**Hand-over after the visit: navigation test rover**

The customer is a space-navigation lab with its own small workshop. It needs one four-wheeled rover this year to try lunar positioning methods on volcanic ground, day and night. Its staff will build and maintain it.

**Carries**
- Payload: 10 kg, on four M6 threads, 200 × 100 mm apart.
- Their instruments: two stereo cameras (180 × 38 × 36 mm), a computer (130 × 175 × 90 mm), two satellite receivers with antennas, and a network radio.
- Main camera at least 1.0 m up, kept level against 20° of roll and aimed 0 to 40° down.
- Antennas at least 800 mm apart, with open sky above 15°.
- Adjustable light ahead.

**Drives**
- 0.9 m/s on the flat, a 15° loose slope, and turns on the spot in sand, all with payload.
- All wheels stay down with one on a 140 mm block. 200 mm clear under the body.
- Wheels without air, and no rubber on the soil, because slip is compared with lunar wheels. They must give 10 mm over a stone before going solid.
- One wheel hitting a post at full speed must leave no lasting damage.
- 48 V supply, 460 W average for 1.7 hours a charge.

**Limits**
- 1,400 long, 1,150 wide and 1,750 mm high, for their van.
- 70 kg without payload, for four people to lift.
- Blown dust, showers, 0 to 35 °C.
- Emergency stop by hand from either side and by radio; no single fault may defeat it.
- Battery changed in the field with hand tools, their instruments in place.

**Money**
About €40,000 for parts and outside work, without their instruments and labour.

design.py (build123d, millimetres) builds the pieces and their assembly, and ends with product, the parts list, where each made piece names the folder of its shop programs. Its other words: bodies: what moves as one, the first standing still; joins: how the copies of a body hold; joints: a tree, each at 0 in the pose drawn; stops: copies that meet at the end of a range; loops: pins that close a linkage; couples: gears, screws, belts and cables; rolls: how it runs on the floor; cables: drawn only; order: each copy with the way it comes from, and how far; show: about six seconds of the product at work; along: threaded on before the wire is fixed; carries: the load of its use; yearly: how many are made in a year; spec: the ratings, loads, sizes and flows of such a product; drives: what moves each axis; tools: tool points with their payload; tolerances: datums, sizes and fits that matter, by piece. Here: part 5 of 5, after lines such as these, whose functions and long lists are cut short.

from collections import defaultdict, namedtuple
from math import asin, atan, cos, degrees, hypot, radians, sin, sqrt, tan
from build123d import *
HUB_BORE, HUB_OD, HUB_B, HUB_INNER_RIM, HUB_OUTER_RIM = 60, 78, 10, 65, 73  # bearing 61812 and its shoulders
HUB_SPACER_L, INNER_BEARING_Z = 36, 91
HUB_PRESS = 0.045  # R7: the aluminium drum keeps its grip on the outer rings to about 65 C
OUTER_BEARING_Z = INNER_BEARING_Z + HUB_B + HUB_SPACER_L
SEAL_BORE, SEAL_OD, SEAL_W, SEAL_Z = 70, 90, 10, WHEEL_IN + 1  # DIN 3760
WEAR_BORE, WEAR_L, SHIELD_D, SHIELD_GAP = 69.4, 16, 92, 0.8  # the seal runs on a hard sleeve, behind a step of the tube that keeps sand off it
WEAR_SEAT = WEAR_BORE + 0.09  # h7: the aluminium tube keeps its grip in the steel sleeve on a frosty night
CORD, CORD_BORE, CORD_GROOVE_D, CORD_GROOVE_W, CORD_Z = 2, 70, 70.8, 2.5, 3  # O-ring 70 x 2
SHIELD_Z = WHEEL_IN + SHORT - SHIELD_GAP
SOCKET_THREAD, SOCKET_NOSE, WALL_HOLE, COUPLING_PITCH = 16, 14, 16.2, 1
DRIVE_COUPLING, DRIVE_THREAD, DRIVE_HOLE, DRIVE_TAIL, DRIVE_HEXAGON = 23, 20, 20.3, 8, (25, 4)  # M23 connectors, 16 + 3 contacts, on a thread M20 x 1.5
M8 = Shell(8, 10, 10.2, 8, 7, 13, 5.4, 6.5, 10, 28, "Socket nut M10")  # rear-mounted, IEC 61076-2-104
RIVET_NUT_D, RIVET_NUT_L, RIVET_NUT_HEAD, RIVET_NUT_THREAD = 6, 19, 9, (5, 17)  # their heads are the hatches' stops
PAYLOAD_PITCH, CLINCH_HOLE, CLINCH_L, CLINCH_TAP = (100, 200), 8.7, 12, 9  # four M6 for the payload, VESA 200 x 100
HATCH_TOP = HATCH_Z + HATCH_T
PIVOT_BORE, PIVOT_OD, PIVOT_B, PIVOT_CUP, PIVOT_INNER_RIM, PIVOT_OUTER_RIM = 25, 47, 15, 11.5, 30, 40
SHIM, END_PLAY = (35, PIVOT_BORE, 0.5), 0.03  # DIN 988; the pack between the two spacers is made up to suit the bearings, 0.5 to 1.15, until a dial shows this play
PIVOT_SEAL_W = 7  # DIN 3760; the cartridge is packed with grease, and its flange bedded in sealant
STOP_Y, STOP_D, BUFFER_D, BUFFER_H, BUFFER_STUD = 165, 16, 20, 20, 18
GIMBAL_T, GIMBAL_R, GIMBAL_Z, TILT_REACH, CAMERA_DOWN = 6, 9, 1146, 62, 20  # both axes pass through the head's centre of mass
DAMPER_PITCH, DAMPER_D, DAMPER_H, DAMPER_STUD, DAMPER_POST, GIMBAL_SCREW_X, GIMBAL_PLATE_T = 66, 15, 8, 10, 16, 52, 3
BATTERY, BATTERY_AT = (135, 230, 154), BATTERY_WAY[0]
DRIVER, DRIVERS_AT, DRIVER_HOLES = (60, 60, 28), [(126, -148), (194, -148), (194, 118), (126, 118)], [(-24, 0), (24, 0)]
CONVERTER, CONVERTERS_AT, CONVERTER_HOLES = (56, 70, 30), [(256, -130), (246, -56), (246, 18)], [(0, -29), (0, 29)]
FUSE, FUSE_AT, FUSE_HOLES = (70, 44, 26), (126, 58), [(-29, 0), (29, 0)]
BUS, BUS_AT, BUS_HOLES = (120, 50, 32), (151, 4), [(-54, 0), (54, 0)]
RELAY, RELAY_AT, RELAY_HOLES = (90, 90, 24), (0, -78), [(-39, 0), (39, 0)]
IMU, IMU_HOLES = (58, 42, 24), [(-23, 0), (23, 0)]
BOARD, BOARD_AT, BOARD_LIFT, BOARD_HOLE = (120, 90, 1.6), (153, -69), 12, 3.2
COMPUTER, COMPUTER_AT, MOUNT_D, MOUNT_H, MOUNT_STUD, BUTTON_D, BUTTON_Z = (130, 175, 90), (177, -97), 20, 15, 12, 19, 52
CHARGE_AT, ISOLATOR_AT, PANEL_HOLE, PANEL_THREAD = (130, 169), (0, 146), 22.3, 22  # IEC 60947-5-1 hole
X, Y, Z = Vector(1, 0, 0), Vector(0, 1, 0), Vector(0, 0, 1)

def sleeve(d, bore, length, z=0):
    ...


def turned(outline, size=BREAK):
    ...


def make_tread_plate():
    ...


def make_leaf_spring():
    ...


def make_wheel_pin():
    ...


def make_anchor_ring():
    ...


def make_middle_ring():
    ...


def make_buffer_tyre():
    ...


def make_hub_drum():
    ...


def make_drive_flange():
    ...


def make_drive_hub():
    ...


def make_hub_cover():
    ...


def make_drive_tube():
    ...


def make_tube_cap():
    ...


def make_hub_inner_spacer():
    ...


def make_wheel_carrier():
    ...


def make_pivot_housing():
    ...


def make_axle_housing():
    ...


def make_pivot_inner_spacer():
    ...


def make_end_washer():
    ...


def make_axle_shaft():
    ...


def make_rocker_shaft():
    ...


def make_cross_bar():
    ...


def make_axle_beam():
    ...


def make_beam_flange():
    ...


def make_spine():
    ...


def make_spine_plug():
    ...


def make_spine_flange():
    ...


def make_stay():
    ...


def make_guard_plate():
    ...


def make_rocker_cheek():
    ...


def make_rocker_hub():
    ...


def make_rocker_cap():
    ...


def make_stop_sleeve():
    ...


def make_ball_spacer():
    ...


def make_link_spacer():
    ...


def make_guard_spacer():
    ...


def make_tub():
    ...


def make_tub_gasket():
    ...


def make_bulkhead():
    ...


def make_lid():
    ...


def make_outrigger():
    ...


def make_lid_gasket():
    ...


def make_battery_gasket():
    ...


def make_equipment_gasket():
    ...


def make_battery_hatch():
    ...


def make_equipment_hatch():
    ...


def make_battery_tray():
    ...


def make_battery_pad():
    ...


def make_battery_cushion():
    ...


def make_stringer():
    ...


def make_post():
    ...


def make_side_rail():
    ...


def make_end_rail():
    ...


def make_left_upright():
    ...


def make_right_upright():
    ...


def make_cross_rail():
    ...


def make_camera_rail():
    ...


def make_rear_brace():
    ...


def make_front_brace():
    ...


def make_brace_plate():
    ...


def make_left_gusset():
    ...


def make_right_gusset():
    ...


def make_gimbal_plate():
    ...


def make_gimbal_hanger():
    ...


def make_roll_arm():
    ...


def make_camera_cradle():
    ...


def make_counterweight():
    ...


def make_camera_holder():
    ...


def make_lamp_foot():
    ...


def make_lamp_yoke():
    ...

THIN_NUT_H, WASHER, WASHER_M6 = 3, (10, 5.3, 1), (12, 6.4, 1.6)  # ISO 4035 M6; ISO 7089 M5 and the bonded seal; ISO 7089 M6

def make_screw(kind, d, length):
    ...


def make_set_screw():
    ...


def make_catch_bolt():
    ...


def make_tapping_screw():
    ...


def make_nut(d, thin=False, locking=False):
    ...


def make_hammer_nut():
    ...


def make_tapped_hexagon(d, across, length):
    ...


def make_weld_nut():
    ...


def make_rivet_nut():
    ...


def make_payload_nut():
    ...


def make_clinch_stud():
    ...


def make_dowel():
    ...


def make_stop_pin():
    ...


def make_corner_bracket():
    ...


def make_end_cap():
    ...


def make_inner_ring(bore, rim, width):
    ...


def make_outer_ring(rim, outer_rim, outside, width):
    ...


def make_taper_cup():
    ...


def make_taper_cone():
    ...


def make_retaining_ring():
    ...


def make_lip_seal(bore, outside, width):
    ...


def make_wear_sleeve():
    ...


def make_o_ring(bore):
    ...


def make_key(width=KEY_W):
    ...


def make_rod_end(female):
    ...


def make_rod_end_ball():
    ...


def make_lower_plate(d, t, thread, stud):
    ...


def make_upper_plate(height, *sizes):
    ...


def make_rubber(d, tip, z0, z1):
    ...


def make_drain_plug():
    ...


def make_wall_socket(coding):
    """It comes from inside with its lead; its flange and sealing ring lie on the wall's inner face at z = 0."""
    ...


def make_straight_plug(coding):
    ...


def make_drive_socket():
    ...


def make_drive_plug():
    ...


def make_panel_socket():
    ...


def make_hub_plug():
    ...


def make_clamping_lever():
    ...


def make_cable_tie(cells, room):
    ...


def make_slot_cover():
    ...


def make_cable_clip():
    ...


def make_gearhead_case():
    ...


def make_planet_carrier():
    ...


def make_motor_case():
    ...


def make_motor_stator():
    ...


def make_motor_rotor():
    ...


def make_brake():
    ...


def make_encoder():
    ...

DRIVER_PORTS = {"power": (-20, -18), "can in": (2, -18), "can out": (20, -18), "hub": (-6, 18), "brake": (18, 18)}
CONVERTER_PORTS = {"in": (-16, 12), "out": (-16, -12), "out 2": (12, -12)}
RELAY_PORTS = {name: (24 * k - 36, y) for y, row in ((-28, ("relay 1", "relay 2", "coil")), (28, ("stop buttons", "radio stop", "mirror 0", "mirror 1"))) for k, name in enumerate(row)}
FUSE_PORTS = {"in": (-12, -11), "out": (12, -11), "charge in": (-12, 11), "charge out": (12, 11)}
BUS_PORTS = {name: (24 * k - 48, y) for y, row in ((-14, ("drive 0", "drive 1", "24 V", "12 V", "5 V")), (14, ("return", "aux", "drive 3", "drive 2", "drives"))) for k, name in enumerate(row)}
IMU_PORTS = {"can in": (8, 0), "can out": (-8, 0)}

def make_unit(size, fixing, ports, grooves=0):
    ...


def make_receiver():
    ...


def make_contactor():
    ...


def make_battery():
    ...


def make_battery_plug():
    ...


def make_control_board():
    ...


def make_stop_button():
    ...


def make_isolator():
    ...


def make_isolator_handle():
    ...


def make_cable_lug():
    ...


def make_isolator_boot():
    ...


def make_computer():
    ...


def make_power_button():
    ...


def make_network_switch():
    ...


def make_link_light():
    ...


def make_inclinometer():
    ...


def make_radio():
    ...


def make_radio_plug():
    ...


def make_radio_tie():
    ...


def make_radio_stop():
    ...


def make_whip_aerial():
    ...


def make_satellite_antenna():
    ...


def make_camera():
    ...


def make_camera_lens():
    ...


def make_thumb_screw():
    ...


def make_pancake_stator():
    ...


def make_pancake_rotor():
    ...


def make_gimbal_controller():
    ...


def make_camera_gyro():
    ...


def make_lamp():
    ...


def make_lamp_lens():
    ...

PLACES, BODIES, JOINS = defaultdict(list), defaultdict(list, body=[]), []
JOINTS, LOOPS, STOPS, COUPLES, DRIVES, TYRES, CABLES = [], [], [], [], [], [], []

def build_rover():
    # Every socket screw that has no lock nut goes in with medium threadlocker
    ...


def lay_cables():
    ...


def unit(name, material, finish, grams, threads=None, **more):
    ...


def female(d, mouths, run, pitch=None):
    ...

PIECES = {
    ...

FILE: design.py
    "Tapping screw 2.9x19": {"bought": "TAPPING 2.9x19"},
    "Nut M4": {"bought": "ISO4032 M4"},
    "Lock nut M4": {"bought": "ISO10511 M4"},
    "Lock nut M6": {"bought": "ISO7040 M6"},
    "Lock nut M8": {"bought": "ISO7040 M8"},
    "Weld nut M6": unit("hexagon weld nut DIN 929 M6, A2, unplated", "stainless steel 304", "stainless steel", 2.8, female(6, [(0, 0, 0)], Z * 5)),
    "Rivet nut M4": unit("closed-end blind rivet nut M4, spacer head 2 high, sheet 3 to 5, stainless", "stainless steel", "stainless steel", 3, female(4, [(0, 0, -RIVET_NUT_THREAD[0])], Z * (RIVET_NUT_THREAD[0] - RIVET_NUT_THREAD[1]))),
    "Payload nut M6": unit("blind self-clinching nut M6, closed end, stainless", "stainless steel", "stainless steel", 3.2, female(6, [(0, 0, -1.4)], Z * (CLINCH_TAP + 1.4))),
    "Clinch stud": {"bought": "STUD M4x12"},
    "Dowel": {"bought": "ISO2338 6x16"},
    "Gland nut": unit("gland lock nut M16 x 1.5, brass", "brass", "nickel", 3, female(16, [(0, 0, 0)], Z * 3)),
    "Socket nut M10": unit("socket lock nut M10 x 0.75, brass", "brass", "nickel", 1, female(M8.thread, [(0, 0, 0)], Z * 2.5)),
    "Socket nut M20": unit("gland lock nut M20 x 1.5, brass", "brass", "nickel", 5, female(DRIVE_THREAD, [(0, 0, 0)], Z * 3)),
    "Slot cover": unit("cover strip for profile slot 6, 140 long", "PP", "light grey plastic", 1, flexible=True),
    "Cable clip": unit("self-adhesive clip for a 4 mm cable", "PA6", "light grey plastic", 1),
    "Washer M5": {"bought": "ISO7089 M5", "finish": "stainless steel"},
    "Washer M6": {"bought": "ISO7089 M6", "finish": "stainless steel"},
    "Sealing washer M5": unit("bonded sealing washer M5, 5.3 x 10 x 1, stainless with a nitrile lip", "stainless steel", "stainless steel", 0.4),
    "Thin nut M6": {"bought": "ISO4035 M6"},
}

ORDER = build_rover()
lay_cables()


def copies(name, shape):
    return [place * shape for place in PLACES[name]]


if __name__ == "__main__":
    assembly = Compound(children=[
        *copies("Bulkhead", make_bulkhead()),  # Bulkhead
        *copies("Stringer", make_stringer()),  # Stringer
        *copies("Tub", make_tub()),  # Tub
        *copies("Lid", make_lid()),  # Lid
        *copies("Outrigger", make_outrigger()),  # Outrigger
        *copies("Pivot housing", make_pivot_housing()),  # Pivot housing
        *copies("Axle housing", make_axle_housing()),  # Axle housing
        *copies("Pivot inner spacer", make_pivot_inner_spacer()),  # Pivot inner spacer
        *copies("End washer", make_end_washer()),  # End washer
        *copies("Rocker shaft", make_rocker_shaft()),  # Rocker shaft
        *copies("Ball spacer", make_ball_spacer()),  # Ball spacer
        *copies("Link spacer", make_link_spacer()),  # Link spacer
        *copies("Guard spacer", make_guard_spacer()),  # Guard spacer
        *copies("Axle beam", make_axle_beam()),  # Axle beam
        *copies("Beam flange", make_beam_flange()),  # Beam flange
        *copies("Spine", make_spine()),  # Spine
        *copies("Spine plug", make_spine_plug()),  # Spine plug
        *copies("Spine flange", make_spine_flange()),  # Spine flange
        *copies("Axle shaft", make_axle_shaft()),  # Axle shaft
        *copies("Cross bar", make_cross_bar()),  # Cross bar
        *copies("Stay", make_stay()),  # Stay
        *copies("Guard plate", make_guard_plate()),  # Guard plate
        *copies("Rocker cheek", make_rocker_cheek()),  # Rocker cheek
        *copies("Rocker hub", make_rocker_hub()),  # Rocker hub
        *copies("Rocker cap", make_rocker_cap()),  # Rocker cap
        *copies("Stop sleeve", make_stop_sleeve()),  # Stop sleeve
        *copies("Wheel carrier", make_wheel_carrier()),  # Wheel carrier
        *copies("Drive tube", make_drive_tube()),  # Drive tube
        *copies("Tube cap", make_tube_cap()),  # Tube cap
        *copies("Hub drum", make_hub_drum()),  # Hub drum
        *copies("Hub inner spacer", make_hub_inner_spacer()),  # Hub inner spacer
        *copies("Drive flange", make_drive_flange()),  # Drive flange
        *copies("Drive hub", make_drive_hub()),  # Drive hub
        *copies("Anchor ring", make_anchor_ring()),  # Anchor ring
        *copies("Middle ring", make_middle_ring()),  # Middle ring
        *copies("Hub cover", make_hub_cover()),  # Hub cover
        *copies("Leaf spring", make_leaf_spring()),  # Leaf spring
        *copies("Tread plate", make_tread_plate()),  # Tread plate
        *copies("Wheel pin", make_wheel_pin()),  # Wheel pin
        *copies("Battery pad", make_battery_pad()),  # Battery pad
        *copies("Battery tray", make_battery_tray()),  # Battery tray
        *copies("Battery cushion", make_battery_cushion()),  # Battery cushion
        *copies("Tub gasket", make_tub_gasket()),  # Tub gasket
        *copies("Lid gasket", make_lid_gasket()),  # Lid gasket
        *copies("Battery gasket", make_battery_gasket()),  # Battery gasket
        *copies("Equipment gasket", make_equipment_gasket()),  # Equipment gasket
        *copies("Battery hatch", make_battery_hatch()),  # Battery hatch
        *copies("Equipment hatch", make_equipment_hatch()),  # Equipment hatch
        *copies("Control board", make_control_board()),  # Control board
        *copies("Post", make_post()),  # Post
        *copies("Side rail", make_side_rail()),  # Side rail
        *copies("End rail", make_end_rail()),  # End rail
        *copies("Left upright", make_left_upright()),  # Left upright
        *copies("Right upright", make_right_upright()),  # Right upright
        *copies("Cross rail", make_cross_rail()),  # Cross rail
        *copies("Camera rail", make_camera_rail()),  # Camera rail
        *copies("Rear brace", make_rear_brace()),  # Rear brace

        *copies("Front brace", make_front_brace()),  # Front brace
        *copies("Brace plate", make_brace_plate()),  # Brace plate
        *copies("Left gusset", make_left_gusset()),  # Left gusset
        *copies("Right gusset", make_right_gusset()),  # Right gusset
        *copies("Camera cradle", make_camera_cradle()),  # Camera cradle
        *copies("Camera holder", make_camera_holder()),  # Camera holder
        *copies("Lamp foot", make_lamp_foot()),  # Lamp foot
        *copies("Gimbal plate", make_gimbal_plate()),  # Gimbal plate
        *copies("Gimbal hanger", make_gimbal_hanger()),  # Gimbal hanger
        *copies("Roll arm", make_roll_arm()),  # Roll arm
        *copies("Counterweight", make_counterweight()),  # Counterweight
        *copies("Lamp yoke", make_lamp_yoke()),  # Lamp yoke
        *copies("Gearhead case", make_gearhead_case()),  # Gearhead case
        *copies("Planet carrier", make_planet_carrier()),  # Planet carrier
        *copies("Motor case", make_motor_case()),  # Motor case
        *copies("Motor stator", make_motor_stator()),  # Motor stator
        *copies("Motor rotor", make_motor_rotor()),  # Motor rotor
        *copies("Motor brake", make_brake()),  # Motor brake
        *copies("Motor encoder", make_encoder()),  # Motor encoder
        *copies("Parallel key", make_key()),  # Parallel key
        *copies("Hub bearing outer", make_outer_ring(HUB_INNER_RIM, HUB_OUTER_RIM, HUB_OD, HUB_B)),  # Hub bearing outer
        *copies("Hub bearing inner", make_inner_ring(HUB_BORE, HUB_INNER_RIM, HUB_B)),  # Hub bearing inner
        *copies("Pivot bearing outer", make_taper_cup()),  # Pivot bearing outer
        *copies("Pivot bearing inner", make_taper_cone()),  # Pivot bearing inner
        *copies("Retaining ring", make_retaining_ring()),  # Retaining ring
        *copies("Lip seal", make_lip_seal(SEAL_BORE, SEAL_OD, SEAL_W)),  # Lip seal
        *copies("Pivot seal", make_lip_seal(PIVOT_INNER_RIM, PIVOT_OD, PIVOT_SEAL_W)),  # Pivot seal
        *copies("Pivot shim", turned(sleeve(*SHIM), 0)),  # Pivot shim
        *copies("Buffer tyre", make_buffer_tyre()),  # Buffer tyre
        *copies("Wear sleeve", make_wear_sleeve()),  # Wear sleeve
        *copies("O-ring", make_o_ring(CORD_BORE)),  # O-ring
        *copies("Face O-ring", make_o_ring(HUB_OD)),  # Face O-ring
        *copies("Charging socket", make_panel_socket()),  # Charging socket
        *copies("Hub socket", make_drive_socket()),  # Hub socket
        *copies("Hub plug", make_hub_plug()),  # Hub plug
        *copies("Drive socket", make_drive_socket()),  # Drive socket
        *copies("Drive plug", make_drive_plug()),  # Drive plug
        *copies("Lid socket", make_wall_socket("Lid")),  # Lid socket
        *copies("Lid plug", make_straight_plug("Lid")),  # Lid plug
        *copies("Radio stop socket", make_wall_socket("Radio stop")),  # Radio stop socket
        *copies("Radio stop plug", make_straight_plug("Radio stop")),  # Radio stop plug
        *copies("CAN socket", make_wall_socket("CAN")),  # CAN socket
        *copies("CAN plug", make_straight_plug("CAN")),  # CAN plug
        *copies("Lamp socket", make_wall_socket("Lamp")),  # Lamp socket
        *copies("Lamp plug", make_straight_plug("Lamp")),  # Lamp plug
        *copies("Computer socket", make_wall_socket("Computer")),  # Computer socket
        *copies("Computer plug", make_straight_plug("Computer")),  # Computer plug
        *copies("Switch socket", make_wall_socket("Switch")),  # Switch socket
        *copies("Switch plug", make_straight_plug("Switch")),  # Switch plug
        *copies("Receiver socket", make_wall_socket("Receiver")),  # Receiver socket
        *copies("Receiver plug", make_straight_plug("Receiver")),  # Receiver plug
        *copies("Host socket", make_wall_socket("Host")),  # Host socket
        *copies("Host plug", make_straight_plug("Host")),  # Host plug
        *copies("Rod end", make_rod_end(False)),  # Rod end
        *copies("Rod end ball", make_rod_end_ball()),  # Rod end ball
        *copies("Female rod end", make_rod_end(True)),  # Female rod end
        *copies("Female rod end ball", make_rod_end_ball()),  # Female rod end ball
        *copies("Bump stop", make_rubber(BUFFER_D, 16.8, -BUFFER_H, -1.5)),  # Bump stop
        *copies("Bump stop stud", make_upper_plate(0, BUFFER_D, 1.5, 6, BUFFER_STUD)),  # Bump stop stud
        *copies("Mount rubber", make_rubber(MOUNT_D, MOUNT_D, 2, MOUNT_H - 2)),  # Mount rubber
        *copies("Mount lower plate", make_lower_plate(MOUNT_D, 2, 6, MOUNT_STUD)),  # Mount lower plate
        *copies("Mount upper plate", make_upper_plate(MOUNT_H, MOUNT_D, 2, 6, MOUNT_STUD)),  # Mount upper plate
        *copies("Damper rubber", make_rubber(DAMPER_D, DAMPER_D, 1.5, DAMPER_H - 1.5)),  # Damper rubber
        *copies("Damper lower plate", make_lower_plate(DAMPER_D, 1.5, 4, DAMPER_STUD)),  # Damper lower plate
        *copies("Damper upper plate", make_upper_plate(DAMPER_H, DAMPER_D, 1.5, 4, DAMPER_STUD)),  # Damper upper plate
        *copies("Battery", make_battery()),  # Battery
        *copies("Battery plug", make_battery_plug()),  # Battery plug
        *copies("Servo driver", make_unit(DRIVER, DRIVER_HOLES, DRIVER_PORTS, 3)),  # Servo driver
        *copies("Converter 24 V", make_unit(CONVERTER, CONVERTER_HOLES, CONVERTER_PORTS, 4)),  # Converter 24 V
        *copies("Converter 12 V", make_unit(CONVERTER, CONVERTER_HOLES, CONVERTER_PORTS, 4)),  # Converter 12 V
        *copies("Converter 5 V", make_unit(CONVERTER, CONVERTER_HOLES, CONVERTER_PORTS, 4)),  # Converter 5 V
        *copies("Contactor", make_contactor()),  # Contactor
        *copies("Safety relay", make_unit(RELAY, RELAY_HOLES, RELAY_PORTS)),  # Safety relay
        *copies("Main fuse", make_unit(FUSE, FUSE_HOLES, FUSE_PORTS)),  # Main fuse
        *copies("Distribution block", make_unit(BUS, BUS_HOLES, BUS_PORTS)),  # Distribution block
        *copies("Inertial unit", make_unit(IMU, IMU_HOLES, IMU_PORTS)),  # Inertial unit
        *copies("Inclinometer", make_inclinometer()),  # Inclinometer
        *copies("Stop button", make_stop_button()),  # Stop button
        *copies("Isolator", make_isolator()),  # Isolator
        *copies("Isolator handle", make_isolator_handle()),  # Isolator handle
        *copies("Isolator boot", make_isolator_boot()),  # Isolator boot
        *copies("Cable lug", make_cable_lug()),  # Cable lug
        *copies("Panel nut", make_tapped_hexagon(PANEL_THREAD, 27, 6)),  # Panel nut
        *copies("Drain plug", make_drain_plug()),  # Drain plug
        *copies("Computer", make_computer()),  # Computer
        *copies("Power button", make_power_button()),  # Power button
        *copies("Network switch", make_network_switch()),  # Network switch
        *copies("Link light", make_link_light()),  # Link light
        *copies("Satellite receiver", make_receiver()),  # Satellite receiver
        *copies("Satellite antenna", make_satellite_antenna()),  # Satellite antenna
        *copies("Radio", make_radio()),  # Radio
        *copies("Radio plug", make_radio_plug()),  # Radio plug
        *copies("Radio stop", make_radio_stop()),  # Radio stop
        *copies("Whip aerial", make_whip_aerial()),  # Whip aerial
        *copies("Main camera", make_camera()),  # Main camera
        *copies("Main camera lens", make_camera_lens()),  # Main camera lens
        *copies("Front camera", make_camera()),  # Front camera
        *copies("Front camera lens", make_camera_lens()),  # Front camera lens
        *copies("Thumb screw", make_thumb_screw()),  # Thumb screw
        *copies("Gimbal stator", make_pancake_stator()),  # Gimbal stator
        *copies("Gimbal rotor", make_pancake_rotor()),  # Gimbal rotor
        *copies("Gimbal controller", make_gimbal_controller()),  # Gimbal controller
        *copies("Camera gyro", make_camera_gyro()),  # Camera gyro
        *copies("Stop pin", make_stop_pin()),  # Stop pin
        *copies("Lamp", make_lamp()),  # Lamp
        *copies("Lamp lens", make_lamp_lens()),  # Lamp lens
        *copies("Clamping lever", make_clamping_lever()),  # Clamping lever
        *copies("Corner bracket", make_corner_bracket()),  # Corner bracket
        *copies("End cap", make_end_cap()),  # End cap
        *copies("Cable tie", make_cable_tie(2, 6)),  # Cable tie
        *copies("Short cable tie", make_cable_tie(1, 0)),  # Short cable tie
        *copies("Radio tie", make_radio_tie()),  # Radio tie
        *copies("Hammer nut", make_hammer_nut()),  # Hammer nut
        *copies("Standoff M3", make_tapped_hexagon(3, 5.5, BOARD_LIFT)),  # Standoff M3
        *copies("Standoff M4", make_tapped_hexagon(4, 7, DAMPER_POST)),  # Standoff M4
        *copies("Button screw M3x6", make_screw("Button", 3, 6)),  # Button screw M3x6
        *copies("Button screw M3x8", make_screw("Button", 3, 8)),  # Button screw M3x8
        *copies("Button screw M3x10", make_screw("Button", 3, 10)),  # Button screw M3x10
        *copies("Button screw M4x8", make_screw("Button", 4, 8)),  # Button screw M4x8
        *copies("Button screw M4x12", make_screw("Button", 4, 12)),  # Button screw M4x12
        *copies("Button screw M4x20", make_screw("Button", 4, 20)),  # Button screw M4x20
        *copies("Button screw M5x8", make_screw("Button", 5, 8)),  # Button screw M5x8
        *copies("Button screw M5x10", make_screw("Button", 5, 10)),  # Button screw M5x10
        *copies("Button screw M5x12", make_screw("Button", 5, 12)),  # Button screw M5x12
        *copies("Button screw M5x16", make_screw("Button", 5, 16)),  # Button screw M5x16
        *copies("Button screw M5x20", make_screw("Button", 5, 20)),  # Button screw M5x20
        *copies("Button screw M5x30", make_screw("Button", 5, 30)),  # Button screw M5x30
        *copies("Button screw M6x16", make_screw("Button", 6, 16)),  # Button screw M6x16
        *copies("Button screw M6x45", make_screw("Button", 6, 45)),  # Button screw M6x45
        *copies("Button screw M6x60", make_screw("Button", 6, 60)),  # Button screw M6x60
        *copies("Cap screw M4x25", make_screw("Cap", 4, 25)),  # Cap screw M4x25
        *copies("Cap screw M5x10", make_screw("Cap", 5, 10)),  # Cap screw M5x10
        *copies("Cap screw M5x16", make_screw("Cap", 5, 16)),  # Cap screw M5x16
        *copies("Cap screw M5x25", make_screw("Cap", 5, 25)),  # Cap screw M5x25
        *copies("Cap screw M6x20", make_screw("Cap", 6, 20)),  # Cap screw M6x20
        *copies("Cap screw M6x60", make_screw("Cap", 6, 60)),  # Cap screw M6x60
        *copies("Cap screw M8x20", make_screw("Cap", 8, 20)),  # Cap screw M8x20
        *copies("Cap screw M8x30", make_screw("Cap", 8, 30)),  # Cap screw M8x30
        *copies("Countersunk screw M5x25", make_screw("Countersunk", 5, 25)),  # Countersunk screw M5x25
        *copies("Countersunk screw M6x30", make_screw("Countersunk", 6, 30)),  # Countersunk screw M6x30
        *copies("Countersunk screw M8x25", make_screw("Countersunk", 8, 25)),  # Countersunk screw M8x25
        *copies("Hexagon bolt M4x40", make_catch_bolt()),  # Hexagon bolt M4x40
        *copies("Set screw M4x4", make_set_screw()),  # Set screw M4x4
        *copies("Tapping screw 2.9x19", make_tapping_screw()),  # Tapping screw 2.9x19
        *copies("Nut M4", make_nut(4)),  # Nut M4
        *copies("Lock nut M4", make_nut(4, locking=True)),  # Lock nut M4
        *copies("Lock nut M6", make_nut(6, locking=True)),  # Lock nut M6
        *copies("Lock nut M8", make_nut(8, locking=True)),  # Lock nut M8
        *copies("Weld nut M6", make_weld_nut()),  # Weld nut M6
        *copies("Rivet nut M4", make_rivet_nut()),  # Rivet nut M4
        *copies("Payload nut M6", make_payload_nut()),  # Payload nut M6
        *copies("Clinch stud", make_clinch_stud()),  # Clinch stud
        *copies("Dowel", make_dowel()),  # Dowel
        *copies("Gland nut", make_tapped_hexagon(SOCKET_THREAD, 19, 3)),  # Gland nut
        *copies("Socket nut M10", make_tapped_hexagon(M8.thread, 12, 2.5)),  # Socket nut M10
        *copies("Socket nut M20", make_tapped_hexagon(DRIVE_THREAD, 24, 3)),  # Socket nut M20
        *copies("Slot cover", make_slot_cover()),  # Slot cover
        *copies("Cable clip", make_cable_clip()),  # Cable clip
        *copies("Washer M5", turned(sleeve(*WASHER), 0)),  # Washer M5
        *copies("Washer M6", turned(sleeve(*WASHER_M6), 0)),  # Washer M6
        *copies("Sealing washer M5", turned(sleeve(*WASHER), 0)),  # Sealing washer M5
        *copies("Thin nut M6", make_nut(6, thin=True)),  # Thin nut M6
    ])

product = {
    "name": "Lunar navigation test rover",
    "yearly": 1,
    "pieces": PIECES,
    "bodies": dict(BODIES),
    "joins": JOINS,
    "joints": JOINTS,
    "loops": LOOPS,  # the fourth link is redundant: the rod ends' play and the bars' spring take up 0.1 of misfit
    "stops": STOPS,
    "couples": COUPLES,
    "drives": DRIVES,
    "tolerances": {"Drive tube": {"features": [{"at": [WEAR_SEAT / 2, 0, SHIELD_Z + WEAR_L / 2], "size": "h7"}]},
                   "Hub drum": {"features": [{"at": [(HUB_OD - HUB_PRESS) / 2, 0, z + HUB_B / 2], "size": "JS7"} for z in (INNER_BEARING_Z, OUTER_BEARING_Z)]}},
    "rolls": {"along": [0, 1, 0], "wheels": TYRES},
    "tools": [{"on": "Battery hatch-1", "at": [*BATTERY_AT, HATCH_TOP], "payload_kg": 10}],
    "carries": [{"on": ["Battery hatch-1"], "newtons": 100}],
    # Rails: 48 V 60 A from the battery through the 50 A fuse and the isolator to the distribution block's auxiliary rail, and on through two
    #   contactors in series to its drive rail (four 15 A fuses); the battery's minus goes to its return rail. From the auxiliary rail, by converters:
    #   24 V 10 A (control board, 8.4 A at most), 12 V 5 A (network switch, and the radio over Ethernet), 5 V 3 A (satellite receivers).
    # The board shares out the 24 V by eight plug-in blade fuses: computer 2.5 A on 5 A, gimbal 3 A on 4 A, stop circuit with contactors and brakes 1.6 A on 3 A,
    #   and 2 A for each lamp, for the sensors and for the logic; a fault in one branch leaves the others live.
    # Charging: from the 12 A socket through its own 10 A fuse to the pack's charging port.
    # Wheel motors, 5.6 A and held to 8.5 A peak: one servo driver each, fed by 2 x 1.5 mm2 from the drive rail; phases in the 8 mm hub cable,
    #   on the three 10 A contacts of its M23 connectors; Hall sensors, encoder and brake take 13 of the other 16.
    # Wheel encoders: the same driver's encoder input, in the hub cable.
    # Wheel brakes, 24 V 0.3 A: the board's four brake outputs, passed through the drivers into the hub cables.
    # Both stop buttons, and the radio stop: two pulsed channels each to the safety relay, which trips on an open or a bridged channel and waits for a reset.
    #   Two of its contacts lie in the board's 24 V loop that feeds the brakes and the first contactor's coil, the third feeds the second contactor;
    #   it reads both contactors' mirror contacts. Every lead passes the body's wall by a sealed socket, coded for its circuit.
    # Gimbal motors with their encoders, and the camera's gyro: the gimbal controller, one lead each; it has 24 V and CAN from the board.
    # Inertial unit and inclinometer: 24 V and CAN from the board, chained behind the four drivers. Lamps, 0.4 A each: the board's lamp outputs.
    # Cameras: USB from the computer. Satellite antennas and whip aerial: coaxial leads to their receivers. The board's host lead is a USB serial cable, 3.3 V.
    # The CAN bus is terminated at its ends, in the gimbal controller and the inclinometer.
    "cables": CABLES,
    "order": ORDER,
    "show": [{"light": True, "seconds": 0.5},
             {"move": {"roll": 700, "camera tilt": 25}, "seconds": 1.6},
             {"move": {"camera roll": 20, "camera tilt": -CAMERA_DOWN}, "seconds": 0.8},
             {"move": {"roll": 1000, "camera roll": -20}, "seconds": 1},
             {"move": {"camera roll": 0, "camera tilt": 0}, "seconds": 0.6},
             {"move": {"roll": 0}, "seconds": 1.8}],
    "spec": {"grams": 70000, "volts": 48, "watts": 460, "run_hours": 1.7},
}
